We sell small robot and model kits online, and buyers want a low-priced spare actuator.
We need a 6 g micro digital servo motor with its lead attached.

1. Volume is 300,000 a year. This is a cheap product, and cost decides between equal designs.
2. Mass: 6 g including the lead.
3. Supply is 4.8 to 6 V. It must give 0.089 N m at stall, draw no more than 2 W in a steady stall at 4.8 V, and turn 60 degrees in 0.12 s or less without load at 4.8 V.
4. Ordinary work is 0.3 kg hanging on a 10 mm horn.
5. Pulses of 1 to 2 ms give 90 degrees in all; 0.5 to 2.5 ms give 180. A wrong command must not wind the output past its range.
6. It drops into a panel cut-out of 21.8 x 12 mm and is held by two 1.7 mm screws 27 mm apart. Allow at most 17 mm below the panel's face and 29 mm overall height.
7. It takes our existing horns: 3.9 mm spline, 20 teeth, 3 mm long, 1.7 mm tapping screw.
8. The lead is at least 130 mm long, with a three-way socket for 0.64 mm pins at 2.54 mm pitch.
9. Customers push horns on and pull them off by hand. That must not shift the centre position.
10. Broken drive parts cause most returns. A customer must be able to replace them with one small screwdriver, leave the electrics closed, and get the same centre back.
11. It must work in humid room air, and arrive working after a 1 m parcel drop.

The maker is a small-actuator firm with moulding, machining, stamping, wire and cold-forming work, electronics assembly and the usual suppliers of motors, sensors, bearings, fasteners and cable.

**Design reasoning**

**What torque and speed leave open**

The hanging load needs 0.3 kg x 9.81 x 10 mm = 0.029 N m. The stall figure is three times that, so stall sizes the teeth.

A 6 x 10 mm coreless motor gives 1.32 mN m per ampere and runs at 31,000 rpm at 4.8 V. I hold its mean current to 0.34 A, so that 6 V loads the gears no harder than 4.8 V. With greased plain bearings I expect 76 % efficiency. Stall then needs a reduction of at least 0.089 / (0.34 x 0.00132 x 0.76) = 261. The speed target, with 6 % drag, allows up to about 350. I choose 264:1.

**Four meshes on two axes**

Three meshes would need 6.4:1 each, or a 58-tooth wheel on a nine-tooth pinion. At the module the last mesh needs, 0.275, that wheel is 16 mm across and the cut-out is 12 mm wide. So there are four meshes: 9:49, 13:49, 9:34 and 10:34.

With each stage on its own axis in a row, the axes alone would span 5.8 + 3 x 6.2 = 24.4 mm. I fold the train instead. Gears 1 and 3 turn on a fixed pin, and gear 2 idles on the output's axis below the output gear. Motor, pin and output lie on the centre line at -7.1, -1.3 and 4.9 mm from mid-case. All wheels are 10.0 to 10.2 mm across and fit a case of 21.5 x 11.7 mm.

The motor stands upright under the deck. Lying down would save depth, but it needs a right-angle mesh, and 17 mm below the panel is enough without one.

**Teeth for a stalled horn**

At stall the last mesh carries 0.089 N m / 4.39 mm base radius = 20 N. Brass would bear that easily. But gear 3 and the output gear fill about 0.35 cm³, and brass would add some 2.5 g to a 6 g product. Both are acetal, which keeps its strength in damp air. Gear 1 carries much less and is nylon. Gear 2 is drawn in nylon too, but its pinion needs acetal, as the next sums show. The motor pinion is pressed on the motor's shaft, where no customer can change it, so it is brass and gear 1 breaks first.

The nylon shells swell by about 0.7 % in room air, which parts the 6.2 mm axes by 0.043 mm while the acetal gears stay as moulded. The coarse teeth therefore overlap by 0.56 mm. Both gears of each coarse pair are shifted outward, which thickens the feet of the teeth.

With faces 2.5 mm wide I estimate 43 to 50 MPa at the feet as moulded. With swollen shells and all play taken up, it would come to about the 65 MPa at which acetal yields, and a stall in damp air would leave no margin. The last pair's faces are therefore 3.5 mm wide: 65 x 2.5 / 3.5 = 46 MPa, for about 0.15 g with the taller cover. This margin needs testing.

Gear 2's pinion carries 6.3 N on a face 1.2 mm wide, or 5.2 N per millimetre against the last pair's 5.8. By the same estimate its feet see about 41 MPa in swollen shells, and damp nylon yields at about 45. Gear 2 must therefore be acetal as well, for about 0.02 g. Its fine teeth then still overlap gear 1's by over 0.35 mm.

**Holding the two axes**

The gear pin is a bought 1.2 x 12 mm steel pin, pressed into the deck. Held only there, it would take the last mesh's 20 N at a 5.5 mm lever: 110 N mm, or nearly 650 MPa, too much for plain steel. A socket in the cover holds its top as well. As a simple beam over 7.9 mm it sees 33 N mm and 195 MPa.

The output runs in a 4.0 mm bore in the cover above and, through a 1.3 mm stainless shaft, in the deck below. A ball bearing would cut wear, but a cheap servo doesn't need one at these loads. A collar on the shaft stands on the deck and takes the push when a horn goes on. A pull ends on the cover after 0.1 mm.

**Knowing where the horn is**

A potentiometer sits directly under the output. Sensing gear 2 would mean counting turns, since it makes 12.8 for each turn of the output. A magnet and sensing chip would not wear, but cost more.

The shaft has a flat at each end, on the same side. Output gear and wiper can therefore go on one way only, and a replaced gear returns to the same centre. The wiper runs 0.3 mm clear of the potentiometer's floor, so a push on the horn doesn't reach it.

A lug on the output gear meets a rib in the cover 4 degrees beyond each end of the 180 degree range.

**Electronics beside the motor**

The board is 13.05 x 8.7 x 0.8 mm and lies beside the motor, under the potentiometer, whose three legs solder straight into it. Hung on those legs alone, it would load the joints when a parcel drops. Ribs of the middle case and the cap hold it with 0.1 mm play.

Through the end wall, the 145 mm lead would need a slot of about 3 x 1 mm in the panel's cut-out. It drops from the board through the cap's floor instead, where a 0.8 mm slot grips the 1 mm wires. They turn to the end in a pocket 2 mm high under the cap, round an inner radius of 1 mm. Two short wires reach the motor.

**Three shells, two pairs of screws**

Snap-fitted shells would save four screws, but hooks need room at the walls, and the gears and motor leave only about 0.55 mm of wall there.

Two M1 x 17 screws pass from below through cap and middle case into the cover. On the other diagonal, two M1 x 8 screws hold only the cap, and two pegs above them locate the cover. Taking out the long pair frees the cover and leaves the electrics closed.

**Making 300,000 a year**

Shells and gears are injection moulded. Nylon flows well into the thin walls. The shells have half a degree of draft. The four gears come from three-plate moulds with pin gates, and on gears 1 to 3 the gate's stub sits in a 0.3 mm well so that it can't rub.

Running plays are 0.03 to 0.04 mm, so the core pins are sized on trial shots. The output shaft is cold headed and then ground. Motor, potentiometer, pin, screws and lead are bought. The brass pinion is hobbed, and the motor's supplier presses it on with the shaft backed, which can't be done once the motor is closed.

**Assembly and repair**

Press the pin into the deck, and glue the motor in from below. Snap in the potentiometer, then press the shaft through the deck into the wiper, which is backed by an anvil. Drop on gears 1, 2 and 3 with grease, and push on the output gear. Thread the lead's bare ends through the cap, as the plug won't pass, and solder them to the board. Seat the board, and solder the potentiometer's legs and the motor's wires. Draw the lead out as the cap closes, fix the cap with the short screws, then fit the cover with the long ones.

For repair, the horn comes off first, then the cover, whose two screws need one small cross-head driver. A horn screw that fits the same driver must be packed with the servo. The gears lift off, and the output gear is only 0.01 mm tight on its shaft, so fingers can change it. But damp takes 0.7 % of 1.3 mm, or 0.009 mm, off the nylon wiper's 0.02 mm grip, and the shaft may come out too. The wiper must be acetal as well.

**Check against the brief**

- Volume: the processes suit it. Cost: not costed; parts, moulds and labour must be priced before release.
- Mass, 6 g: missed by about 0.3 g. Shells 2.5 g, gears and shaft 0.8 g, bought parts with the lead 2.8 g and the bare board 0.2 g make about 6.3 g, before the board's chips. To be weighed. The shells' 1.1 mm walls must thin enough to offset this and the chips; the parcel drop limits how far, and that has to be worked out and tried.
- Stall torque, 0.089 N m: 0.34 A x 1.32 mN m/A x 264 x 0.76 = 0.090 N m. The margin is about 1 % and rests on the efficiency; to be tested with a warm coil, as 30 K of heating leaves just 0.34 A at 4.8 V. If it falls short, the ratio must rise before moulds are made.
- Stall power, 2 W at 4.8 V: met, 0.35 A x 4.8 V = 1.7 W. A reversal at 6 V draws about 0.9 A for a moment.
- Speed: met by calculation, 660 degrees a second, or 60 degrees in 0.09 s. That leaves 0.03 s for starting and stopping, to be measured.
- Ordinary load: met for torque, 0.029 N m against 0.045 at half current, with 0.11² x 12.6 = 0.15 W of heat in the motor. Wear life is to be tested.
- Travel: met, 188 degrees between the hard stops against 180. Command: not shown, as the firmware is still to be written; it must hold every pulse within the 180 degrees.
- Cut-out: met for the body, with 0.15 mm a side as moulded and about 0.07 mm at the ends once the nylon has swollen. The blend under each tab holds a centred servo just under 0.1 mm off a sharp panel edge at worst, so that edge should be broken. Met for the lead, which hangs down inside the body's outline while the servo drops in. Should its wires sag from their pocket afterwards, 17 - 15.05 = 1.95 mm is free below the cap.
- Screws: met, 2.0 mm holes 27 mm apart. Heights: met, 15.05 mm below the panel's face and 26.9 mm overall, against 17 and 29.
- Horns: met for size, a 3.9 mm spline with 20 teeth, 3 mm long, and a 1.3 mm hole for the 1.7 mm screw. Lead: met, 145 mm less about 8 mm inside case and plug, against 130, with a three-way 2.54 mm socket for 0.64 mm pins.
- Horn fitting: the collar takes the push and the cover the pull; that the centre stays put is to be tested.
- Repair: with an acetal wiper, met for the four gears above the deck, once the horn is off; the horn's own screw may need a second driver, so one that fits the case screws' driver must come with the servo. The motor pinion can't be changed, but it meets gear 1 with the same tooth force, and brass bears several times what nylon does, so gear 1 breaks first.
- Humid air: the teeth stay in mesh; at stall the last pair's feet see 46 of the 65 MPa that acetal bears, which is to be tested. Missed for gear 2's pinion, which sees about 41 of the 45 MPa that damp nylon bears; it must be acetal. Parcel drop: to be tested.

I accept some weak spots. A blow on the horn can strip the teeth. I expect about 1.7 degrees of lost motion at the horn. Nothing is sealed, so this is no servo for wet use. The current limit lives in firmware. A held stall puts 0.34² x 12.6 = 1.5 W into a motor of under 1.4 g, so the firmware halves the current after 2 s. Full stall torque lasts no longer than that; what remains is 0.4 W and 0.045 N m, still above the ordinary load's 0.029. Whether 2 s is enough is an open question to the buyer. How warm the motor gets is to be tested.

The model that follows doesn't have the thinner walls, the acetal gear 2 and wiper or the horn screw yet. All hold up its release, the walls and gear 2 because moulds depend on them.

design.py (build123d, millimetres) builds the pieces and their assembly, and ends with product, the parts list, where each made piece names the folder of its shop programs. Its other words: bodies: what moves as one, the first standing still; joins: how the copies of a body hold; joints: a tree, each at 0 in the pose drawn; couples: gears, screws, belts and cables; cables: drawn only; order: each copy with the way it comes from, and how far; show: about six seconds of the product at work; beside: lies by the product; yearly: how many are made in a year; spec: the ratings, loads, sizes and flows of such a product; drives: what moves each axis; tools: tool points with their payload.

FILE: design.py

import math

from build123d import *


OPENED = True

# Case: all three shells
LENGTH, WIDTH, CORNER_R = 21.5, 11.7, 0.55
SEAM_Z, DECK_Z = 5.5, 14.6
DRAFT = 0.5
SLOPE = math.tan(math.radians(DRAFT))
WALL = 1.1
EDGE_R = 0.2
LEAD_IN = 0.15
INSIDE_R, FLOOR_R = 0.35, 0.25
POST = 2.2  # side of the screw posts in the corners

# Axes, on the centre line
MOTOR_X, PIN_X, OUTPUT_X = -7.1, -1.3, 4.9
TRAVEL = 90  # degrees each way

# Gearing: module, teeth, profile shift, tip diameter. The coarse teeth are shifted outward on both gears, which thickens their feet.
# The nylon shells swell in room air and the acetal gears don't: the coarse teeth are long enough to stay in mesh as the axes part.
FINE, COARSE, LAST = 0.2, 0.28, 0.275
MOTOR_PINION = (FINE, 9, 0.4, 2.32)
FINE_WHEEL = (FINE, 49, -0.4, 10.04)  # of gears 1 and 2
PINION_1 = (FINE, 13, 0.4, 3.16)
PINION_2 = (COARSE, 9, 0.44, 3.3)
WHEEL_3 = (COARSE, 34, 0.27, 10.22)
PINION_3 = (LAST, 10, 0.43, 3.52)
OUTPUT_WHEEL = (LAST, 34, 0.19, 10.0)
PRESSURE_ANGLE, BACKLASH, CLEARANCE = 20, 0.03, 0.06  # the last lies under the mate's tips
GATE_R, GATE_WELL_D, GATE_WELL_DEPTH = 2.3, 1.2, 0.3  # a well under each compound gear sinks the gate's stub

# Gear stack: each wheel's underside above the deck, and its face width
GEAR_1_Z, GEAR_1_FACE = 0.2, 0.8
GEAR_2_Z, GEAR_2_FACE = 1.25, 1.0
GEAR_3_Z, GEAR_3_FACE = 2.55, 1.2
OUTPUT_Z, OUTPUT_FACE = 3.95, 3.5
STACK_TOP = 7.55
PINION_Z, PINION_FACE = -0.3, 2.0
END_PLAY, SNUG = 0.1, 0.05

# Fits, on the diameter; the core pins of bores and sockets are sized on trial shots, to 0.01.
RUNNING_PLAY, JOURNAL_PLAY, LOCATING_PLAY, FREE_PLAY = 0.03, 0.04, 0.02, 0.1
PRESS, WIPER_PRESS, LIGHT_PRESS = 0.04, 0.02, 0.01

# Gear pin, ISO 2338
PIN_D, PIN_L = 1.2, 12
PIN_TOP = 8.4
PIN_SPARE = 0.15  # over the pin in the cover's socket; its length is bought to 0.1 either way

# Output gear
OUTPUT_TOP = 12.3  # above the deck
TURRET_BORE = 4.0
JOURNAL_D = TURRET_BORE - JOURNAL_PLAY
SPLINE_D, SPLINE_L = 3.9, 3.0  # takes the horns of the 3.9 mm micro servo spline
SPLINE_TEETH, SPLINE_ROOT_D = 20, 3.55
HORN_HOLE_D, HORN_HOLE_DEPTH = 1.3, 4.0  # for a 1.7 mm horn screw
LUG_W, LUG_H, LUG_IN, LUG_OUT = 1.4, 0.6, 2.8, 4.3
HUB_D, RIM_D, WEB = 3.2, 7.2, 2.1  # cored from below

# Sensor shaft: its collar stands on the deck and is the output's thrust bearing; one flat at each end keys the wiper to the output gear
SHAFT_D, KEY_L, KEY_FLAT, KEY_LEAD_IN = 1.3, 2.4, 0.4, 0.3
COLLAR_D, COLLAR_T = 2.0, GEAR_2_Z - SNUG

# Motor
MOTOR_D, MOTOR_L, MOTOR_NOSE_D, MOTOR_NOSE_H, MOTOR_CAP_DEPTH = 6, 10, 2.2, 0.5, 0.4
MOTOR_SHAFT_D, MOTOR_SHAFT_L = 0.8, 4.1
MOTOR_LEAD_Y = 0.6
GLUE_GAP = 0.04

# Potentiometer
POT_D, POT_H, POT_FLOOR = 8.2, 3.2, 0.65
WIPER_D, WIPER_HUB_D, WIPER_DROP, WIPER_LIFT = 5.0, 2.6, 0.5, 0.3  # its disc runs clear of the deck above and of the floor below
CLIP_T, CLIP_ROOT, BARB = 0.4, 0.6, 0.3
LEG_D, LEG_X, LEG_PITCH, LEG_PROUD = 0.4, 1.9, 1.8, 0.5

# Middle case
MIDDLE_H = DECK_Z - SEAM_Z
DECK_T = 1.3
PINION_HOLE_D = 3.5
WINDOW_X, WINDOW_L, WINDOW_IN, WINDOW_OUT = 4.0, 4.7, 4.05, 5.25
LEDGE_Y, LEDGE_DEPTH = WINDOW_IN + BARB, 0.65
SNAP_ROOM = 0.15  # between ledge and barb when the potentiometer is seated
SLEEVE_D = 7.4
PIN_BOSS_D, PIN_BOSS_H, RIB_T = 2.8, 3.6, 0.8
CRADLE_W, CRADLE_D, CRADLE_H, CRADLE_RIB = 4.0, 10.4, 1.5, 0.55
CRUSH_R, CRUSH_ANGLE = 0.2, 24  # four crush ribs in the cradle

# Corners: on one diagonal long screws pass up into the cover; on the other, pegs locate the cover and short screws hold the cap
CORNER_X, CORNER_Y = 9.65, 4.75
LONG_SCREWS = [(CORNER_X, CORNER_Y), (-CORNER_X, -CORNER_Y)]
SHORT_SCREWS = PEGS = [(CORNER_X, -CORNER_Y), (-CORNER_X, CORNER_Y)]
PEG_D, PEG_H, PEG_POINT, PEG_TIP_D = 1.0, 1.25, 0.6, 0.3
PEG_SLOT = 0.3  # what the second peg's socket is longer than wide
CLEAR_D = 1.1
SCREW_D, SCREW_PITCH, SCREW_POINT = 1.0, 0.25, 0.5
SCREW_HEAD_D, SCREW_HEAD_H, LONG_L, SHORT_L = 1.7, 0.3, 17, 8
PILOT_D, PILOT_L = 0.8, 6.0  # the forming hole of M1 x 0.25

# Bottom cap
RELIEF, RELIEF_H, RELIEF_R = 2.8, 0.75, 0.8
EXIT_X, EXIT_W, EXIT_H = 7.45, 3.8, 2.0  # pocket under the floor, from EXIT_X out through the end, in which the lead turns
GRIP_L, GRIP_W = 3.7, 0.8  # slot in the pocket's roof that grips the lead
SEAT_X, SEAT_Y, HOLD_Y = (-2.9, 7.2), 3.55, 3.9  # the board lies between ribs of the cap and of the middle case

# Top cover, from its rim
FLAT_Z, TURRET_Z, RING_H = 5.0, 8.9, 0.3
TURRET_R, LOBE_R, NECK_R, TURRET_EDGE_R, TURRET_ROOT_R, RING_D = 5.8, 2.95, 0.8, 0.3, 0.25, 5.9
TAB_SPAN, TAB_W, TAB_Z, TAB_T, TAB_ROOT_R, TAB_EDGE_R = 30.4, 10.2, 0.45, 1.5, 0.3, 0.15
TAB_HOLE_D, TAB_PITCH = 2.0, 27.0  # for the two mounting screws, beside a cut-out of 21.8 x 12
RECESS_X, RECESS_L, RECESS_W, RECESS_R, RECESS_DEPTH = -7.45, 5.5, 10.3, 0.7, 0.15
DIMPLE_X, DIMPLE_D, DIMPLE_DEPTH = (-1.8, 0.1), 1.7, 0.08
PIP_D, PIP_H = 0.7, 0.2  # in the dimple next to the ring
CEILING_Z, ROOF_T, GEAR_ROOM_R, LOBE_ROOM_R = 4.1, 0.7, 5.3, 2.15
BEARING_BOSS_D, SOCKET_BOSS_D, STOP_REACH, STOP_GAP = 5.2, 2.6, 4.4, 0.3

# Board
BOARD_X0, BOARD_X1, BOARD_W, BOARD_T, BOARD_R = -3.7, 9.35, 8.7, 0.8, 0.5
BOARD_GAP = 0.35
LEG_HOLE_D, WIRE_HOLE_D = 0.65, 0.6
MOTOR_PAD_X, LEAD_PAD_X, LEAD_PAD_PITCH = -2.7, 8.15, 1.25

# Lead and plug
WIRE_D, MOTOR_WIRE_D = 1.0, 0.5
LEAD_Z = WIRE_D / 2  # it leaves flush with the cap's underside
BOARD_Z = 3.7
BEND_R, COIL_R = 4.1, 6.45
PLUG_L, PLUG_W, PLUG_T, PLUG_PITCH = 14, 7.9, 2.6, 2.54  # JR servo socket, for a 2.54 mm pin header
PLUG_AT, CRIMP_DEPTH = (-6.8, 12.4, PLUG_T / 2), 2

COVER_X, COVER_Y, COVER_YAW = -10.8, -19.1, -1.2
LYING_X, LYING_Y = -9.8, (17.6, 19.8)

UP = (Align.CENTER, Align.CENTER, Align.MIN)
DOWN = (Align.CENTER, Align.CENTER, Align.MAX)


def polar(radius, angle):
    return radius * math.cos(angle), radius * math.sin(angle)


def gear_outline(module, teeth, shift, tip_d, phase=0):
    """Involute spur teeth with full round roots; the first stands `phase` pitches from +X."""
    alpha, pitch = math.radians(PRESSURE_ANGLE), 2 * math.pi / teeth
    base, root, tip = module * teeth / 2 * math.cos(alpha), module * (teeth / 2 - 1 + shift) - CLEARANCE, tip_d / 2
    foot = max(base, root + module / 4)

    def half_tooth(radius):
        roll = math.acos(base / radius)
        on_pitch_circle = (math.pi / 2 + 2 * shift * math.tan(alpha) - BACKLASH / 2 / module) / teeth
        return on_pitch_circle + (math.tan(alpha) - alpha) - (math.tan(roll) - roll)

    with BuildSketch(mode=Mode.PRIVATE) as outline:
        with BuildLine():
            for k in range(teeth):
                middle = (k + phase) * pitch
                rising, falling = ([polar(r, middle + side * half_tooth(r)) for r in (foot, (foot + tip) / 2, tip)] for side in (-1, 1))
                ThreePointArc(*rising)
                Line(rising[-1], falling[-1])
                ThreePointArc(*reversed(falling))
                ThreePointArc(falling[0], polar(root, middle + pitch / 2), polar(foot, middle + pitch - half_tooth(foot)))
        make_face()
    return outline.sketch


def tooth_lead_in(tip_d, z):
    """The ring that chamfers a pinion's teeth at their upper end, where the next wheel drops into mesh."""
    with BuildPart(mode=Mode.PRIVATE) as ring:
        with BuildSketch(Plane.XZ):
            Polygon((tip_d / 2 - LEAD_IN, z), (tip_d / 2 + LEAD_IN, z - 2 * LEAD_IN), (tip_d / 2 + LEAD_IN, z), align=None)
        revolve(axis=Axis.Z)
    return ring.part


def shell_room():
    """The inside of a shell in plan: the walls, and a post in each corner."""
    with BuildSketch(mode=Mode.PRIVATE) as room:
        Rectangle(LENGTH - 2 * WALL, WIDTH - 2 * WALL)
        with GridLocations(LENGTH, WIDTH, 2, 2):
            Rectangle(2 * POST, 2 * POST, mode=Mode.SUBTRACT)
        fillet(room.vertices(), INSIDE_R)
    return room.sketch


def turret_outline(turret_r, lobe_r):
    """The round turret over the output, blended into the lobe over the gear pin."""
    turret, lobe, apart = Vector(OUTPUT_X, 0), Vector(PIN_X, 0), OUTPUT_X - PIN_X
    along = ((lobe_r + NECK_R) ** 2 - (turret_r + NECK_R) ** 2 + apart**2) / (2 * apart)
    neck = lobe + Vector(along, math.sqrt((lobe_r + NECK_R) ** 2 - along**2))
    on_turret, on_lobe = (neck + (centre - neck).normalized() * NECK_R for centre in (turret, lobe))
    with BuildSketch(mode=Mode.PRIVATE) as outline:
        with BuildLine():
            RadiusArc(on_turret, on_lobe, NECK_R)
            mirror(about=Plane.XZ)
            ThreePointArc((on_turret.X, -on_turret.Y), (OUTPUT_X + turret_r, 0), on_turret)
            ThreePointArc(on_lobe, (PIN_X - lobe_r, 0), (on_lobe.X, -on_lobe.Y))
        make_face()
    return outline.sketch


def drafted(sketch, z0, z1, end_r=0):
    """The sketch at height z0, extruded to z1, narrowing on the way and rounded at that end."""
    way = 1 if z1 > z0 else -1
    with BuildPart(mode=Mode.PRIVATE) as prism:
        extrude(Plane.XY.offset(z0) * sketch, abs(z1 - z0), dir=(0, 0, way))
        draft(prism.faces() - prism.faces().filter_by(Plane.XY), Plane((0, 0, z0), z_dir=(0, 0, way)), DRAFT)
        if end_r:
            fillet(prism.faces().sort_by(Axis((0, 0, 0), (0, 0, way)))[-1].edges(), end_r)
    return prism.part


def case_outline():
    with BuildSketch(mode=Mode.PRIVATE) as outline:
        RectangleRounded(LENGTH, WIDTH, CORNER_R)
    return outline.sketch


def keyed_end(length=KEY_L, interference=0):
    """An end of the sensor shaft, pointed, with its flat to the front; or the socket that is pressed on it."""
    radius = (SHAFT_D - interference) / 2
    with BuildPart(mode=Mode.PRIVATE) as end:
        Cylinder(radius, length, align=UP)
        chamfer(end.edges().group_by(Axis.Z)[-1], KEY_LEAD_IN)
        split(bisect_by=Plane.XZ.offset(KEY_FLAT - interference / 2), keep=Keep.BOTTOM)
    return end.part


def keyed_socket(depth, interference):
    """For an end of the sensor shaft, with a funnel at its mouth."""
    mouth = SHAFT_D / 2 + KEY_LEAD_IN
    with BuildPart(mode=Mode.PRIVATE) as socket:
        add(keyed_end(depth, interference))
        Cone(mouth, KEY_FLAT / 2, mouth - KEY_FLAT / 2, align=UP)
    return socket.part


def pilot_hole(depth):
    """For a screw that forms its own thread: drafted, with a lead-in one pitch deep."""
    with BuildPart(mode=Mode.PRIVATE) as hole:
        Cone(PILOT_D / 2 + SCREW_PITCH * SLOPE, PILOT_D / 2 - depth * SLOPE, depth, align=UP)
        Cone(CLEAR_D / 2, PILOT_D / 2 - SCREW_PITCH * SLOPE, SCREW_PITCH, align=UP)
    return hole.part


def rims(part, z, diameter):
    """The round edges of that diameter at that height."""
    return [e for e in part.edges().filter_by(GeomType.CIRCLE) if abs(e.arc_center.Z - z) < 1e-3 and abs(2 * e.radius - diameter) < 0.01]


def mounting_tabs():
    """Both tabs of the cover, with their blends, rounded upper edges and holes."""
    with BuildPart(mode=Mode.PRIVATE) as tabs:
        with BuildSketch(Plane.XZ) as side:
            Rectangle(LENGTH - SNUG, FLAT_Z / 2, align=(Align.CENTER, Align.MIN))
            with Locations((0, TAB_Z)):
                Rectangle(TAB_SPAN, TAB_T, align=(Align.CENTER, Align.MIN))
            fillet([v for v in side.vertices() if abs(v.X) < LENGTH / 2 and 0 < v.Y < FLAT_Z / 2], TAB_ROOT_R)
        extrude(amount=TAB_W / 2, both=True)
        fillet([e for e in tabs.edges().filter_by(Axis.Z) if abs(e.center().X) > TAB_PITCH / 2], CORNER_R)
        fillet([e for e in tabs.edges().filter_by_position(Axis.Z, TAB_Z + TAB_T, TAB_Z + TAB_T) if abs(e.center().X) > TAB_PITCH / 2], TAB_EDGE_R)
        with Locations((0, 0, TAB_Z + TAB_T)), GridLocations(TAB_PITCH, 0, 2, 1):
            Hole(TAB_HOLE_D / 2)
    return tabs.part


def turret():
    """Turret and lobe, blended into the cover's flat top; the blend runs out at the walls."""
    with BuildPart(mode=Mode.PRIVATE) as tower:
        add(drafted(turret_outline(TURRET_R, LOBE_R), CEILING_Z, TURRET_Z, TURRET_EDGE_R))
        with BuildSketch(Plane.XY.offset(CEILING_Z)):
            offset(turret_outline(TURRET_R, LOBE_R), TURRET_ROOT_R)
        extrude(amount=FLAT_Z - CEILING_Z)
        fillet(tower.faces().filter_by(Plane.XY).sort_by(Axis.Z)[1].inner_wires()[0].edges(), TURRET_ROOT_R)
        add(drafted(case_outline(), TAB_Z, 2 * TURRET_Z), mode=Mode.INTERSECT)
    return tower.part


def make_top_cover():
    roof = TURRET_Z - ROOF_T
    with BuildPart() as cover:
        # Box, widest at the underside of the tabs
        add(drafted(case_outline(), TAB_Z, FLAT_Z))
        fillet(cover.edges().group_by(Axis.Z)[-1], EDGE_R)
        extrude(case_outline(), TAB_Z)
        # Mounting tabs, blended into the end walls above and below
        add(mounting_tabs())
        # Turret, lobe and the ring round the output
        add(turret())
        with Locations((OUTPUT_X, 0, TURRET_Z)):
            Cylinder(RING_D / 2, RING_H, align=UP)
        fillet(cover.edges().group_by(Axis.Z)[-1], EDGE_R)
        # Label recess, and two dimples on the lobe, one with a pip
        with BuildSketch(Plane.XY.offset(FLAT_Z)):
            with Locations((RECESS_X, 0)):
                RectangleRounded(RECESS_L, RECESS_W, RECESS_R)
        extrude(amount=-RECESS_DEPTH, mode=Mode.SUBTRACT)
        with Locations(*[(x, 0, TURRET_Z) for x in DIMPLE_X]):
            Cylinder(DIMPLE_D / 2, DIMPLE_DEPTH, align=DOWN, mode=Mode.SUBTRACT)
        with Locations((DIMPLE_X[1], 0, TURRET_Z - DIMPLE_DEPTH)):
            Cone(PIP_D / 2, PIP_D / 4, PIP_H, align=UP)
        # Gear room; the walls thin beside the wheels
        add(drafted(shell_room(), 0, CEILING_Z, FLOOR_R), mode=Mode.SUBTRACT)
        with BuildSketch():
            with Locations((PIN_X, 0)):
                Circle(GEAR_ROOM_R)
        extrude(amount=CEILING_Z, taper=DRAFT, mode=Mode.SUBTRACT)
        add(drafted(turret_outline(GEAR_ROOM_R, LOBE_ROOM_R), 0, roof, FLOOR_R), mode=Mode.SUBTRACT)
        # Under the roof: output bearing, stop rib and the pin's socket
        with BuildSketch(Plane.XY.offset(roof)):
            with Locations((OUTPUT_X, 0)):
                Circle(BEARING_BOSS_D / 2)
            with Locations((OUTPUT_X - STOP_REACH, LUG_W / 2 + STOP_GAP)):
                Rectangle(STOP_REACH + GEAR_ROOM_R, RIB_T, align=Align.MIN)
        extrude(amount=OUTPUT_Z + OUTPUT_FACE + END_PLAY - roof)
        with BuildSketch(Plane.XY.offset(roof)):
            with Locations((PIN_X, 0)):
                Circle(SOCKET_BOSS_D / 2)
        extrude(amount=STACK_TOP + END_PLAY - roof)
        with Locations((PIN_X, 0, PIN_TOP + PIN_SPARE)):
            Cylinder((PIN_D + LOCATING_PLAY) / 2, PIN_TOP + PIN_SPARE - STACK_TOP, align=DOWN, mode=Mode.SUBTRACT)
        with Locations((OUTPUT_X, 0, TURRET_Z)):
            Hole(TURRET_BORE / 2)
        chamfer(rims(cover, TURRET_Z + RING_H, TURRET_BORE) + rims(cover, OUTPUT_Z + OUTPUT_FACE + END_PLAY, TURRET_BORE), LEAD_IN)
        chamfer(rims(cover, STACK_TOP + END_PLAY, PIN_D + LOCATING_PLAY), LEAD_IN / 2)
        # Pilot holes and the pegs' sockets, cored up to the roof
        with Locations(*LONG_SCREWS):
            add(pilot_hole(CEILING_Z), mode=Mode.SUBTRACT)
        with Locations(PEGS[0]):
            Cone((PEG_D + LOCATING_PLAY) / 2, (PEG_D + LOCATING_PLAY) / 2 - FLAT_Z * SLOPE, CEILING_Z, align=UP, mode=Mode.SUBTRACT)
        # The peg by the output places the cover; the other clocks it, in a slot that points at the first
        with BuildSketch():
            with Locations(PEGS[1]):
                SlotCenterToCenter(PEG_SLOT, PEG_D + LOCATING_PLAY, rotation=-math.degrees(math.atan(CORNER_Y / CORNER_X)))
        extrude(amount=CEILING_Z, taper=DRAFT, mode=Mode.SUBTRACT)
    return cover.part


def make_middle_case():
    under = MIDDLE_H - DECK_T
    lean = under * SLOPE
    with BuildPart() as case:
        add(drafted(case_outline(), 0, MIDDLE_H))
        chamfer(case.edges().group_by(Axis.Z)[0], EDGE_R / 2)
        fillet(case.edges().group_by(Axis.Z)[-1], EDGE_R)
        # Room for the potentiometer, beside the motor's sleeve
        with BuildSketch(mode=Mode.PRIVATE) as room:
            with Locations((POST - LENGTH / 2, 0)):
                Rectangle(LENGTH - POST - WALL, WIDTH - 2 * WALL, align=(Align.MIN, Align.CENTER))
            with GridLocations(LENGTH, WIDTH, 2, 2):
                Rectangle(2 * POST, 2 * POST, mode=Mode.SUBTRACT)
            with Locations((MOTOR_X, 0)):
                Circle(SLEEVE_D / 2, mode=Mode.SUBTRACT)
            fillet([v for v in room.vertices() if abs(v.Y) > 1], INSIDE_R)
        add(drafted(room.sketch, 0, under, FLOOR_R), mode=Mode.SUBTRACT)
        with Locations((MOTOR_X, 0)):
            Cone((MOTOR_D + GLUE_GAP) / 2 + lean, (MOTOR_D + GLUE_GAP) / 2, under, align=UP, mode=Mode.SUBTRACT)
        # Under the deck: the pin's boss with its rib, and the potentiometer's cradle, whose crush ribs grip it
        with BuildSketch(Plane.XY.offset(under)):
            with Locations((PIN_X, 0)):
                Circle(PIN_BOSS_D / 2)
            with Locations((PIN_X - PIN_BOSS_D / 2, 0)):
                Rectangle(PIN_BOSS_D / 2, RIB_T)
        extrude(amount=-PIN_BOSS_H)
        with BuildSketch(Plane.XY.offset(under)):
            with Locations((OUTPUT_X, 0)):
                Rectangle(CRADLE_D, CRADLE_W)
                Circle((POT_D + FREE_PLAY) / 2, mode=Mode.SUBTRACT)
                Rectangle(CRADLE_D, CRADLE_W - 2 * CRADLE_RIB, align=(Align.MIN, Align.CENTER), mode=Mode.SUBTRACT)
                with GridLocations(*polar(POT_D - PRESS + 2 * CRUSH_R, math.radians(CRUSH_ANGLE)), 2, 2):
                    Circle(CRUSH_R)
        extrude(amount=-CRADLE_H)
        # Four ribs down the walls: the board seats on their ends, which enter the cap and locate it
        inner, end = WIDTH / 2 - WALL, BOARD_Z + BOARD_T - SEAM_Z
        with BuildSketch(*[Plane.YZ.offset(x) for x in SEAT_X]):
            Polygon((HOLD_Y, end), (inner - SNUG - EDGE_R, end), (inner - SNUG, end + 2 * EDGE_R), (inner - SNUG, 0), (inner + EDGE_R, 0),
                    (inner + EDGE_R, under), (HOLD_Y - lean, under), align=None)
            mirror(about=Plane.YZ)
        extrude(amount=RIB_T / 2, both=True)
        # In the deck: the boss that gear 1 runs on, the sensor shaft's bearing and the pin's hole, both led in from above
        with Locations((PIN_X, 0, MIDDLE_H)):
            Cylinder(PIN_BOSS_D / 2, GEAR_1_Z - SNUG, align=UP)
        with Locations((OUTPUT_X, 0, MIDDLE_H)):
            Hole((SHAFT_D + RUNNING_PLAY) / 2)
        with Locations((PIN_X, 0, MIDDLE_H + PIN_TOP - PIN_L)):
            Cylinder((PIN_D - PRESS) / 2, PIN_L, align=UP, mode=Mode.SUBTRACT)
        chamfer(rims(case, MIDDLE_H + GEAR_1_Z - SNUG, PIN_D - PRESS), LEAD_IN)
        chamfer(rims(case, MIDDLE_H, SHAFT_D + RUNNING_PLAY), LEAD_IN / 2)
        with Locations((MOTOR_X, 0, MIDDLE_H)):
            Hole(PINION_HOLE_D / 2)
        # A window each side for the potentiometer's clips, with a channel up the wall and a ledge for the barb; the clips fit between both ends
        with BuildSketch():
            with Locations((WINDOW_X, 0)), GridLocations(0, WINDOW_OUT + WINDOW_IN, 1, 2):
                Rectangle(WINDOW_L + 2 * lean, WINDOW_OUT - WINDOW_IN)
        extrude(amount=under, taper=DRAFT, mode=Mode.SUBTRACT)
        for inner, depth in ((LEDGE_Y, DECK_T), (WINDOW_IN, LEDGE_DEPTH)):
            with Locations((WINDOW_X, 0, MIDDLE_H)), GridLocations(0, WINDOW_OUT + inner, 1, 2):
                Box(WINDOW_L, WINDOW_OUT - inner, depth, align=DOWN, mode=Mode.SUBTRACT)
        # The long screws pass clear
        with Locations(*LONG_SCREWS):
            Hole(CLEAR_D / 2)
            Cone(CLEAR_D / 2 + lean, CLEAR_D / 2, under, align=UP, mode=Mode.SUBTRACT)
        # The short screws' pilot holes
        with Locations(*SHORT_SCREWS):
            add(pilot_hole(PILOT_L), mode=Mode.SUBTRACT)
        # Pegs that locate the cover
        with Locations((0, 0, MIDDLE_H)), Locations(*PEGS):
            Cylinder(PEG_D / 2, PEG_H - PEG_POINT, align=UP)
            with Locations((0, 0, PEG_H)):
                Cone(PEG_D / 2, PEG_TIP_D / 2, PEG_POINT, align=DOWN)
    return case.part


def make_bottom_cap():
    with BuildPart() as cap:
        add(drafted(case_outline(), SEAM_Z, 0))
        fillet(cap.edges().group_by(Axis.Z)[0], EDGE_R)
        chamfer(cap.edges().group_by(Axis.Z)[-1], EDGE_R / 2)
        # Reliefs for the screw heads
        with BuildSketch():
            with GridLocations(LENGTH, WIDTH, 2, 2):
                RectangleRounded(2 * RELIEF, 2 * RELIEF, RELIEF_R)
        extrude(amount=RELIEF_H, mode=Mode.SUBTRACT)
        # Room for the board, stepped over the reliefs and scalloped for the motor
        add(drafted(shell_room(), SEAM_Z, WALL, FLOOR_R), mode=Mode.SUBTRACT)
        with BuildSketch(Plane.XY.offset(WALL)):
            with GridLocations(LENGTH, WIDTH, 2, 2):
                RectangleRounded(2 * (RELIEF + WALL), 2 * (RELIEF + WALL), RELIEF_R + WALL)
            Rectangle(LENGTH - WALL, WIDTH - WALL, mode=Mode.INTERSECT)
        extrude(amount=RELIEF_H)
        with Locations((MOTOR_X, 0, SEAM_Z)):
            Cylinder(MOTOR_D / 2 + EDGE_R / 2, SEAM_Z / 2, align=DOWN, mode=Mode.SUBTRACT)
        # Four ribs that carry the board
        with BuildSketch(Plane.XY.offset(WALL)):
            with Locations(*[(x, 0) for x in SEAT_X]), GridLocations(0, WIDTH / 2 - WALL / 2 + SEAT_Y, 1, 2):
                Rectangle(RIB_T, WIDTH / 2 - WALL / 2 - SEAT_Y)
        extrude(amount=BOARD_Z - END_PLAY - WALL, taper=DRAFT)
        # The lead's pocket, with the floor stepped over it and the slot that grips the wires, and the screw holes
        with BuildSketch(Plane.XY.offset(WALL)):
            with Locations((EXIT_X - RIB_T, 0)):
                Rectangle(LENGTH / 2 - WALL / 2 - EXIT_X + RIB_T, EXIT_W + 2 * RIB_T, align=(Align.MIN, Align.CENTER))
        extrude(amount=EXIT_H + RIB_T - WALL, taper=DRAFT)
        with BuildSketch():
            with Locations((EXIT_X, 0)):
                Rectangle(LENGTH / 2 + WALL - EXIT_X, EXIT_W, align=(Align.MIN, Align.CENTER))
        extrude(amount=EXIT_H, taper=DRAFT, mode=Mode.SUBTRACT)
        with Locations((LEAD_PAD_X, 0, EXIT_H)):
            Box(GRIP_W, GRIP_L, 3 * RIB_T, mode=Mode.SUBTRACT)
        with Locations(*LONG_SCREWS, *SHORT_SCREWS):
            Cone(CLEAR_D / 2, CLEAR_D / 2 + SEAM_Z * SLOPE, SEAM_Z, align=UP, mode=Mode.SUBTRACT)
    return cap.part


def compound_gear(wheel, face, pinion, height, spindle_d):
    """A wheel with a pinion on top of it, running free on its spindle."""
    with BuildPart() as gear:
        extrude(gear_outline(*wheel), face)
        extrude(Plane.XY.offset(face) * gear_outline(*pinion), height - face)
        add(tooth_lead_in(pinion[-1], height), mode=Mode.SUBTRACT)
        Hole((spindle_d + RUNNING_PLAY) / 2)
        chamfer(rims(gear, 0, spindle_d + RUNNING_PLAY), LEAD_IN)
        with Locations((GATE_R, 0)):
            Cone(GATE_WELL_D / 2, (GATE_WELL_D - GATE_WELL_DEPTH) / 2, GATE_WELL_DEPTH, align=UP, mode=Mode.SUBTRACT)
    return gear.part


def make_gear_1():
    return compound_gear(FINE_WHEEL, GEAR_1_FACE, PINION_1, GEAR_3_Z - GEAR_1_Z - SNUG, PIN_D)


def make_gear_2():
    return compound_gear(FINE_WHEEL, GEAR_2_FACE, PINION_2, OUTPUT_Z - GEAR_2_Z - END_PLAY, SHAFT_D)


def make_gear_3():
    return compound_gear(WHEEL_3, GEAR_3_FACE, PINION_3, STACK_TOP - GEAR_3_Z, PIN_D)


def make_motor_pinion():
    with BuildPart() as pinion:
        extrude(gear_outline(*MOTOR_PINION), PINION_FACE)
        add(tooth_lead_in(MOTOR_PINION[-1], PINION_FACE), mode=Mode.SUBTRACT)
        Hole((MOTOR_SHAFT_D - LIGHT_PRESS) / 2)
        chamfer(rims(pinion, 0, MOTOR_SHAFT_D - LIGHT_PRESS), LEAD_IN / 2)
    return pinion.part


def make_output_gear():
    top = OUTPUT_TOP - OUTPUT_Z
    with BuildPart() as gear:
        extrude(gear_outline(*OUTPUT_WHEEL, phase=0.5), OUTPUT_FACE)
        Cylinder(JOURNAL_D / 2, top - SPLINE_L, align=UP)
        with BuildSketch(Plane.XY.offset(top - SPLINE_L)):
            flanks = [(SPLINE_ROOT_D, -0.4), (SPLINE_D, -0.1), (SPLINE_D, 0.1), (SPLINE_ROOT_D, 0.4)]
            Polygon(*[polar(d / 2, (k + part) * 2 * math.pi / SPLINE_TEETH) for k in range(SPLINE_TEETH) for d, part in flanks], align=None)
        extrude(amount=SPLINE_L)
        # Lead-in for the horn
        with BuildSketch(Plane.XZ):
            Polygon((SPLINE_ROOT_D / 2 - SNUG, top), (TURRET_BORE / 2, top - 2 * LEAD_IN), (TURRET_BORE / 2, top), align=None)
        revolve(axis=Axis.Z, mode=Mode.SUBTRACT)
        # Stop lug
        with Locations((0, -(LUG_IN + LUG_OUT) / 2, OUTPUT_FACE)):
            Box(LUG_W, LUG_OUT - LUG_IN, LUG_H, align=UP)
        # Coring, and the socket that seats on the sensor shaft's end, its flat toward the lug
        with BuildSketch():
            Circle(RIM_D / 2)
            Circle(HUB_D / 2, mode=Mode.SUBTRACT)
        extrude(amount=OUTPUT_FACE - WEB, mode=Mode.SUBTRACT)
        fillet(rims(gear, OUTPUT_FACE - WEB, RIM_D) + rims(gear, OUTPUT_FACE - WEB, HUB_D), INSIDE_R)
        fillet(rims(gear, OUTPUT_FACE, JOURNAL_D), LEAD_IN)
        add(keyed_socket(KEY_L, LIGHT_PRESS), mode=Mode.SUBTRACT)
        with Locations((0, 0, top)):
            CounterSinkHole(HORN_HOLE_D / 2, HORN_HOLE_D / 2 + LEAD_IN, HORN_HOLE_DEPTH, 90)
    return gear.part


def make_sensor_shaft():
    """From the underside of its collar. The flats lie on the same side, so the stop lug and the wiper go together one way only."""
    lower = DECK_T + WIPER_DROP
    with BuildPart() as shaft:
        Cylinder(COLLAR_D / 2, COLLAR_T, align=UP)
        with Locations((0, 0, -lower)):
            Cylinder(SHAFT_D / 2, lower + OUTPUT_Z, align=UP)
        with Locations((0, 0, OUTPUT_Z), Location((0, 0, -lower), (0, 180, 0))):
            add(keyed_end())
    return shaft.part


def make_board():
    """The bare board."""
    with BuildPart() as board:
        with BuildSketch() as outline:
            with Locations((BOARD_X0, 0)):
                Rectangle(BOARD_X1 - BOARD_X0, BOARD_W, align=(Align.MIN, Align.CENTER))
            with GridLocations(LENGTH, WIDTH, 2, 2):
                Rectangle(2 * (POST + BOARD_GAP), 2 * (POST + BOARD_GAP), mode=Mode.SUBTRACT)
            fillet(outline.vertices(), BOARD_R)
        extrude(amount=BOARD_T)
        with Locations((LEG_X, 0)), GridLocations(0, LEG_PITCH, 1, 3):
            Hole(LEG_HOLE_D / 2)
        with Locations((LEAD_PAD_X, 0)), GridLocations(0, LEAD_PAD_PITCH, 1, 3):
            Hole(WIRE_HOLE_D / 2)
        with Locations((MOTOR_PAD_X, 0)), GridLocations(0, 2 * MOTOR_LEAD_Y, 1, 2):
            Hole(WIRE_HOLE_D / 2)
    return board.part


def make_motor_can():
    with BuildPart() as can:
        Cylinder(MOTOR_D / 2, MOTOR_L, align=DOWN)
        fillet(can.edges().group_by(Axis.Z)[-1], 2 * EDGE_R)
        Cylinder(MOTOR_NOSE_D / 2, MOTOR_NOSE_H, align=UP)
        with Locations((0, 0, -MOTOR_L)):
            Cylinder(MOTOR_D / 2 - 0.5, MOTOR_CAP_DEPTH, align=UP, mode=Mode.SUBTRACT)
        with Locations((0, 0, MOTOR_NOSE_H)):
            Hole((MOTOR_SHAFT_D + LOCATING_PLAY) / 2, MOTOR_L - 1)
    return can.part


def make_motor_shaft():
    with BuildPart() as shaft:
        with Locations((0, 0, MOTOR_SHAFT_L)):
            Cylinder(MOTOR_SHAFT_D / 2, MOTOR_SHAFT_L + MOTOR_L - 1.6, align=DOWN)
        chamfer(shaft.edges().group_by(Axis.Z)[-1], 0.1)
    return shaft.part


def make_potentiometer():
    """From its top face, with a hole right through, three solder legs and two clips, off centre so that it goes in one way only."""
    arm, catch, clip_w = LEDGE_Y + LOCATING_PLAY, DECK_T - LEDGE_DEPTH + SNAP_ROOM, WINDOW_L - LOCATING_PLAY
    with BuildPart() as pot:
        Cylinder(POT_D / 2, POT_H, align=DOWN)
        chamfer(pot.edges().group_by(Axis.Z)[-1], 2 * LEAD_IN)
        with BuildSketch(Plane.YZ.offset(WINDOW_X - OUTPUT_X)):
            Polygon((0, -POT_H), (arm + CLIP_T, -POT_H), (arm + CLIP_T, catch), (arm + CLIP_T - LEAD_IN, DECK_T), (arm, DECK_T), (WINDOW_IN, catch + SNUG),
                    (WINDOW_IN, catch), (arm, catch), (arm, CLIP_ROOT - POT_H), (0, CLIP_ROOT - POT_H), align=None)
            mirror(about=Plane.YZ)
        extrude(amount=clip_w / 2, both=True)
        # The clips' corners lead into the windows
        with BuildSketch(Plane.XZ):
            with Locations((WINDOW_X - OUTPUT_X, DECK_T)), GridLocations(clip_w, 0, 2, 1):
                RegularPolygon(2 * LEAD_IN, 4)
        extrude(amount=WINDOW_OUT, both=True, mode=Mode.SUBTRACT)
        CounterBoreHole((WIPER_HUB_D + FREE_PLAY) / 2, (WIPER_D + FREE_PLAY) / 2, POT_H - POT_FLOOR, POT_H)
        with Locations((LEG_X - OUTPUT_X, 0, -POT_H)), GridLocations(0, LEG_PITCH, 1, 3):
            Cylinder(LEG_D / 2, DECK_Z - DECK_T - POT_H - BOARD_Z + LEG_PROUD, align=DOWN)
    return pot.part


def make_wiper():
    """The potentiometer's rotor, from its top face: its hub ends flush with the back, and at mid track its flat is to the front."""
    with BuildPart() as wiper:
        Cylinder(WIPER_D / 2, POT_H - POT_FLOOR - WIPER_DROP - WIPER_LIFT, align=DOWN)
        Cylinder(WIPER_HUB_D / 2, POT_H - WIPER_DROP, align=DOWN)
        add(keyed_socket(POT_H, WIPER_PRESS), rotation=(0, 180, 0), mode=Mode.SUBTRACT)
    return wiper.part


def make_gear_pin():
    with BuildPart() as pin:
        Cylinder(PIN_D / 2, PIN_L, align=UP)
        chamfer(pin.edges().filter_by(GeomType.CIRCLE), PIN_D / 10)
    return pin.part


def tapping_screw(length):
    """Wafer head with a cross recess, and a pointed shank."""
    with BuildPart() as screw:
        Cylinder(SCREW_HEAD_D / 2, SCREW_HEAD_H, align=UP)
        fillet(screw.edges().group_by(Axis.Z)[-1], SCREW_HEAD_H / 2)
        Cylinder(SCREW_D / 2, length - SCREW_POINT, align=DOWN)
        with Locations((0, 0, -length)):
            Cone(SCREW_D / 10, SCREW_D / 2, SCREW_POINT, align=UP)
        with Locations((0, 0, SCREW_HEAD_H)), PolarLocations(0, 2, angular_range=180):
            Box(0.7, 0.2, 0.4, align=DOWN, mode=Mode.SUBTRACT)
    return screw.part


def make_long_screw():
    return tapping_screw(LONG_L)


def make_short_screw():
    return tapping_screw(SHORT_L)


def make_plug():
    """Along +X from the face where the wires enter."""
    with BuildPart() as plug:
        Box(PLUG_L, PLUG_W, PLUG_T, align=(Align.MIN, Align.CENTER, Align.CENTER))
        chamfer(plug.edges().filter_by(Axis.X).group_by(Axis.Z)[-1], 0.6)  # the JR key
        with Locations((PLUG_L, 0)), GridLocations(0, PLUG_PITCH, 1, 3):
            Box(12, 0.9, 0.9, mode=Mode.SUBTRACT)  # for 0.64 square pins
        with GridLocations(0, PLUG_PITCH, 1, 3):
            Box(2 * CRIMP_DEPTH, 1.7, 1.7, mode=Mode.SUBTRACT)
        with Locations((PLUG_L - 5, 0, PLUG_T / 2)), GridLocations(0, PLUG_PITCH, 1, 3):
            Box(3, 1.2, 0.8, mode=Mode.SUBTRACT)  # windows of the contacts' latches
    return plug.part


def way_point(x, y, z, heading, slope=0):
    """A point of a cable on the case, with its heading in plan, in degrees."""
    return ["case", [x, y, z], [*polar(1, math.radians(heading)), slope]]


def lead_wire(k):
    """Wire k (-1, 0, 1) of the 145 mm lead: from its pad down through the cap's floor, coiled behind the case, into the plug."""
    def at(x, y, z, heading, pitch=WIRE_D, slope=0):
        dx, dy = polar(k * pitch, math.radians(heading + 90))
        return way_point(x + dx, y + dy, z, heading, slope)

    wall, quarters = LENGTH / 2, 9
    coil_x, coil_y = wall - BEND_R - COIL_R, 3 * BEND_R + 2
    low = PLUG_T + WIRE_D / 2
    top = low + (quarters + 1) / 4 * WIRE_D
    tail_x, tail_y, tail_z = PLUG_AT
    loop_r = (coil_y + COIL_R - tail_y) / 2
    way = [*[["case", [LEAD_PAD_X, k * LEAD_PAD_PITCH, z], [0, 0, -1]] for z in (BOARD_Z, EXIT_H)],
           at(LEAD_PAD_X + EXIT_H - LEAD_Z, 0, LEAD_Z, 0, LEAD_PAD_PITCH), at(wall, 0, LEAD_Z, 0), at(wall + BEND_R, BEND_R, (LEAD_Z + top) / 2, 90, slope=0.4),
           at(wall, 2 * BEND_R, top, 180), at(wall - BEND_R, 3 * BEND_R, top, 90)]
    for q in range(quarters + 1):
        dx, dy = polar(COIL_R, q * math.pi / 2)
        way.append(at(coil_x + dx, coil_y + dy, top + (low - top) * q / quarters, 90 + 90 * q))
    way += [at(tail_x - 2, coil_y + COIL_R, low, 180), at(tail_x - 2 - loop_r, tail_y + loop_r, (low + tail_z) / 2, 270)]
    return way + [at(x, tail_y, tail_z, 0, PLUG_PITCH) for x in (tail_x, tail_x + CRIMP_DEPTH)]


def motor_wire(side):
    """From the motor's rear cap in a loop down, and up into the board."""
    y, rear, radius = side * MOTOR_LEAD_Y, DECK_Z - DECK_T - MOTOR_L + MOTOR_CAP_DEPTH, (MOTOR_PAD_X - MOTOR_X) / 2
    return [["case", [MOTOR_X, y, rear], [0, 0, -1]], way_point(MOTOR_X + radius, y, BOARD_Z - radius, 0), ["case", [MOTOR_PAD_X, y, BOARD_Z], [0, 0, 1]]]


if __name__ == "__main__":
    UNDER_DECK = DECK_Z - DECK_T
    long_screw, short_screw = make_long_screw(), make_short_screw()
    if OPENED:
        cover_place = Location((COVER_X, COVER_Y, 0), (0, 0, COVER_YAW))
        lean = math.degrees(math.atan((SCREW_HEAD_D - SCREW_D) / 2 / (LONG_L - SCREW_POINT)))
        long_places = [Location((LYING_X, y, SCREW_HEAD_D / 2), (0, lean - 90, 0)) for y in LYING_Y]
    else:
        cover_place = Location((0, 0, DECK_Z))
        long_places = [Location((x, y, RELIEF_H), (180, 0, 0)) for x, y in LONG_SCREWS]
    assembly = Compound(children=[
        Location((0, 0, SEAM_Z)) * make_middle_case(),  # Middle case-1
        Location((0, 0, 0)) * make_bottom_cap(),  # Bottom cap-1
        cover_place * make_top_cover(),  # Top cover-1
        Location((MOTOR_X, 0, UNDER_DECK)) * make_motor_can(),  # Motor can-1
        Location((MOTOR_X, 0, UNDER_DECK)) * make_motor_shaft(),  # Motor shaft-1
        Location((MOTOR_X, 0, DECK_Z + PINION_Z)) * make_motor_pinion(),  # Motor pinion-1
        Location((PIN_X, 0, DECK_Z + PIN_TOP - PIN_L)) * make_gear_pin(),  # Gear pin-1
        Location((PIN_X, 0, DECK_Z + GEAR_1_Z)) * make_gear_1(),  # Gear 1-1
        Location((OUTPUT_X, 0, DECK_Z + GEAR_2_Z)) * make_gear_2(),  # Gear 2-1
        Location((PIN_X, 0, DECK_Z + GEAR_3_Z)) * make_gear_3(),  # Gear 3-1
        Location((OUTPUT_X, 0, DECK_Z + OUTPUT_Z)) * make_output_gear(),  # Output gear-1
        Location((OUTPUT_X, 0, DECK_Z)) * make_sensor_shaft(),  # Sensor shaft-1
        Location((OUTPUT_X, 0, UNDER_DECK)) * make_potentiometer(),  # Potentiometer-1
        Location((OUTPUT_X, 0, UNDER_DECK - WIPER_DROP)) * make_wiper(),  # Wiper-1
        Location((0, 0, BOARD_Z)) * make_board(),  # Board-1
        *[place * long_screw for place in long_places],  # Long screw
        *[Location((x, y, RELIEF_H), (180, 0, 0)) * short_screw for x, y in SHORT_SCREWS],  # Short screw
        Location(PLUG_AT) * make_plug(),  # Plug-1
    ])

MOTOR = "coreless motor 6 x 10, plain shaft 0.8 with our brass pinion pressed on, 4.8 V 0.38 A, 31000 rpm, 0.5 mN m at stall"
POT = "servo potentiometer 8 mm, through-shaft, 5k linear, 220 deg, with clips"
BLACK, WHITE = "#121214 plastic", "#f0efea plastic"
ABOVE, BELOW = [0, 0, 1], [0, 0, -1]


def bought_screw(length, grams):
    return {"bought": f"thread-forming micro screw M1 x {length}, wafer head, cross recess PH000", "material": "steel", "finish": "blackened steel", "grams": grams,
            "threads": [{"male": True, "d": SCREW_D, "pitch": -SCREW_PITCH, "from": [0, 0, 0], "to": [0, 0, -length]}]}


product = {
    "name": "6 g micro digital servo",
    "yearly": 300000,
    # The last pair of gears is acetal, which keeps its strength in damp air. Gear 2 must become acetal too.
    "pieces": {
        "Middle case": {"folder": "middle_case", "material": "PA6", "finish": BLACK},
        "Bottom cap": {"folder": "bottom_cap", "material": "PA6", "finish": BLACK},
        "Top cover": {"folder": "top_cover", "material": "PA6", "finish": BLACK},
        "Motor pinion": {"folder": "motor_pinion", "material": "brass", "finish": "brass"},
        "Gear 1": {"folder": "gear_1", "material": "PA6", "finish": WHITE},
        "Gear 2": {"folder": "gear_2", "material": "PA6", "finish": WHITE},
        "Gear 3": {"folder": "gear_3", "material": "acetal (POM)", "finish": WHITE},
        "Output gear": {"folder": "output_gear", "material": "acetal (POM)", "finish": WHITE},
        "Sensor shaft": {"folder": "sensor_shaft", "material": "stainless steel 304", "finish": "steel"},
        "Board": {"folder": "board", "material": "FR4", "finish": "green"},
        "Motor can": {"bought": MOTOR, "material": "steel, nickel plated", "finish": "nickel", "grams": 1.3},
        "Motor shaft": {"bought": MOTOR, "material": "stainless steel", "finish": "steel", "grams": 0.06},
        "Potentiometer": {"bought": POT, "material": "PA6", "finish": "black plastic", "grams": 0.3},
        "Wiper": {"bought": POT, "material": "PA6", "finish": "grey plastic", "grams": 0.06},
        "Gear pin": {"bought": f"ISO2338 {PIN_D}x{PIN_L}", "finish": "steel"},
        "Long screw": bought_screw(LONG_L, 0.09),
        "Short screw": bought_screw(SHORT_L, 0.05),
        "Plug": {"bought": "JR servo plug, 3 way, 2.54 mm, 3 A, crimped to a 145 mm lead", "material": "PA6", "finish": "black plastic", "grams": 0.7},  # with its lead
    },
    "bodies": {
        "case": ["Middle case-1"],
        "rotor": ["Motor shaft-1", "Motor pinion-1"],
        "gear 1": ["Gear 1-1"],
        "gear 2": ["Gear 2-1"],
        "gear 3": ["Gear 3-1"],
        "output": ["Output gear-1", "Sensor shaft-1", "Wiper-1"],
    },
    "joins": [
        ["Gear pin-1", "Middle case-1", "press"],
        ["Motor can-1", "Middle case-1", "glue"],
        ["Potentiometer-1", "Middle case-1", "snap"],
        ["Board-1", "Potentiometer-1", "solder"],
        ["Motor pinion-1", "Motor shaft-1", "press"],
        ["Output gear-1", "Sensor shaft-1", "press"],  # light, so that fingers change the gear; a push on the horn ends on the deck, a pull on the cover
        ["Wiper-1", "Sensor shaft-1", "press"],  # tighter, so that the shaft stays in; it carries only the wiper's drag
    ],
    # The output's range is the controller's; its lug meets the cover's rib 4 degrees further out.
    "joints": [
        {"name": "output", "type": "hinge", "on": "case", "moves": "output", "at": [OUTPUT_X, 0, DECK_Z], "axis": ABOVE, "range": [-TRAVEL, TRAVEL]},
        {"name": "gear 3", "type": "hinge", "on": "case", "moves": "gear 3", "at": [PIN_X, 0, DECK_Z + GEAR_3_Z], "axis": ABOVE},
        {"name": "gear 2", "type": "hinge", "on": "case", "moves": "gear 2", "at": [OUTPUT_X, 0, DECK_Z + GEAR_2_Z], "axis": ABOVE},
        {"name": "gear 1", "type": "hinge", "on": "case", "moves": "gear 1", "at": [PIN_X, 0, DECK_Z + GEAR_1_Z], "axis": ABOVE},
        {"name": "rotor", "type": "hinge", "on": "case", "moves": "rotor", "at": [MOTOR_X, 0, DECK_Z - DECK_T], "axis": ABOVE},
    ],
    # 264 : 1 in all
    "couples": [
        {"follows": "gear 3", "drive": "output", "ratio": -OUTPUT_WHEEL[1] / PINION_3[1], "between": ["Gear 3-1", "Output gear-1"]},
        {"follows": "gear 2", "drive": "gear 3", "ratio": -WHEEL_3[1] / PINION_2[1], "between": ["Gear 2-1", "Gear 3-1"]},
        {"follows": "gear 1", "drive": "gear 2", "ratio": -FINE_WHEEL[1] / PINION_1[1], "between": ["Gear 1-1", "Gear 2-1"]},
        {"follows": "rotor", "drive": "gear 1", "ratio": -FINE_WHEEL[1] / MOTOR_PINION[1], "between": ["Motor pinion-1", "Gear 1-1"]},
    ],
    # Teeth, pin, shaft, collar and journal carry a film of silicone grease with PTFE, which makes the train 76 % efficient.
    # Stall: the controller reads a shunt and holds the mean current to 0.34 A from 4.8 to 6 V; x 1.32 mN m an ampere x 264 x 0.76 = 0.089 N m. After 2 s it halves the current.
    # Without load at 4.8 V: 31000 rpm / 264, less 6 % for drag = 660 degrees a second.
    "drives": [{"joint": "output", "by": ["Motor can-1", "Motor shaft-1"], "rated": 0.03, "peak": 0.089, "speed": 660, "brake": False}],
    "tools": [{"on": "Output gear-1", "at": [OUTPUT_X, 0, DECK_Z + OUTPUT_TOP], "payload_kg": 0.3}],
    # Rails: 4.8 to 6 V from the receiver, by the plug's red and brown wires to J1: 0.35 A at stall, 0.9 A for a moment when the motor reverses at 6 V;
    # 3.3 V, 5 mA, from regulator U2 for controller U1 and the potentiometer.
    # Motor: the bridge Q1 to Q4 (1.4 A), interlocked by Q5 and Q6 so that it coasts, drives or brakes but never shorts, by the red and blue wires from M1.
    # Potentiometer: its three legs stand in the board, the wiper on U1's AN0.
    # Command: the orange wire, through R1 to U1's RA1. There is no holding brake and no stop button; cutting the supply stops it.
    # The controller's firmware isn't included, and nothing is sealed
    "cables": [
        *[{"d": WIRE_D, "finish": f"{colour} plastic", "through": lead_wire(k)} for k, colour in ((1, "brown"), (0, "red"), (-1, "orange"))],
        *[{"d": MOTOR_WIRE_D, "finish": f"{colour} plastic", "through": motor_wire(side)} for side, colour in ((1, "red"), (-1, "blue"))],
    ],
    "order": [
        {"put": ["Middle case-1"]},
        {"put": ["Gear pin-1"], "from": ABOVE, "travel": 8},
        # The motor's supplier presses the pinion on, with the shaft backed
        {"group": "motor", "steps": [{"put": ["Motor can-1", "Motor shaft-1"]}, {"put": ["Motor pinion-1"], "from": ABOVE, "travel": 6}]},
        {"put": ["@motor"], "from": BELOW, "travel": 16},
        {"put": ["Potentiometer-1", "Wiper-1"], "from": BELOW, "travel": 12},  # as delivered, at mid track
        {"put": ["Sensor shaft-1"], "from": ABOVE, "travel": 8},  # flats to the front, down to its collar; a flat anvil backs potentiometer and wiper
        {"put": ["Gear 1-1"], "from": ABOVE, "travel": 12},  # each gear goes on greased
        {"put": ["Gear 2-1"], "from": ABOVE, "travel": 12},
        {"put": ["Gear 3-1"], "from": ABOVE, "travel": 12},
        {"put": ["Output gear-1"], "from": ABOVE, "travel": 12},  # lug to the front, down to the shaft's end; the deck backs the collar
        {"put": ["Board-1"], "from": BELOW, "travel": 8},
        {"put": ["Plug-1"], "from": ABOVE, "travel": 30},  # its lead is threaded through the cap and soldered to the board before the board goes in
        {"put": ["Bottom cap-1"], "from": BELOW, "travel": 10},
        {"put": ["Short screw-1", "Short screw-2"], "from": BELOW, "travel": 10},
        {"put": ["Top cover-1"], "from": ABOVE, "travel": 30},
        {"put": ["Long screw-1", "Long screw-2"], "from": ABOVE if OPENED else BELOW, "travel": 30},
    ],
    # In use the cover stands on the deck, located by the pegs, and the long screws clamp all three shells from below.
    "beside": ["Top cover-1", "Long screw-1", "Long screw-2"] if OPENED else [],
    "show": [
        {"move": {"output": TRAVEL}, "seconds": 1.2},
        {"move": {"output": -TRAVEL}, "seconds": 2.0},
        {"move": {"output": -TRAVEL / 3}, "seconds": 0.6},
        {"move": {"output": TRAVEL / 3}, "seconds": 0.6},
        {"move": {"output": TRAVEL}, "seconds": 0.6},
        {"move": {"output": 0}, "seconds": 1.0},
    ],
    "spec": {"grams": 6, "volts": 4.8, "watts": 2, "loads": [{"joint": "output", "newton_metres": 0.089}]},
}
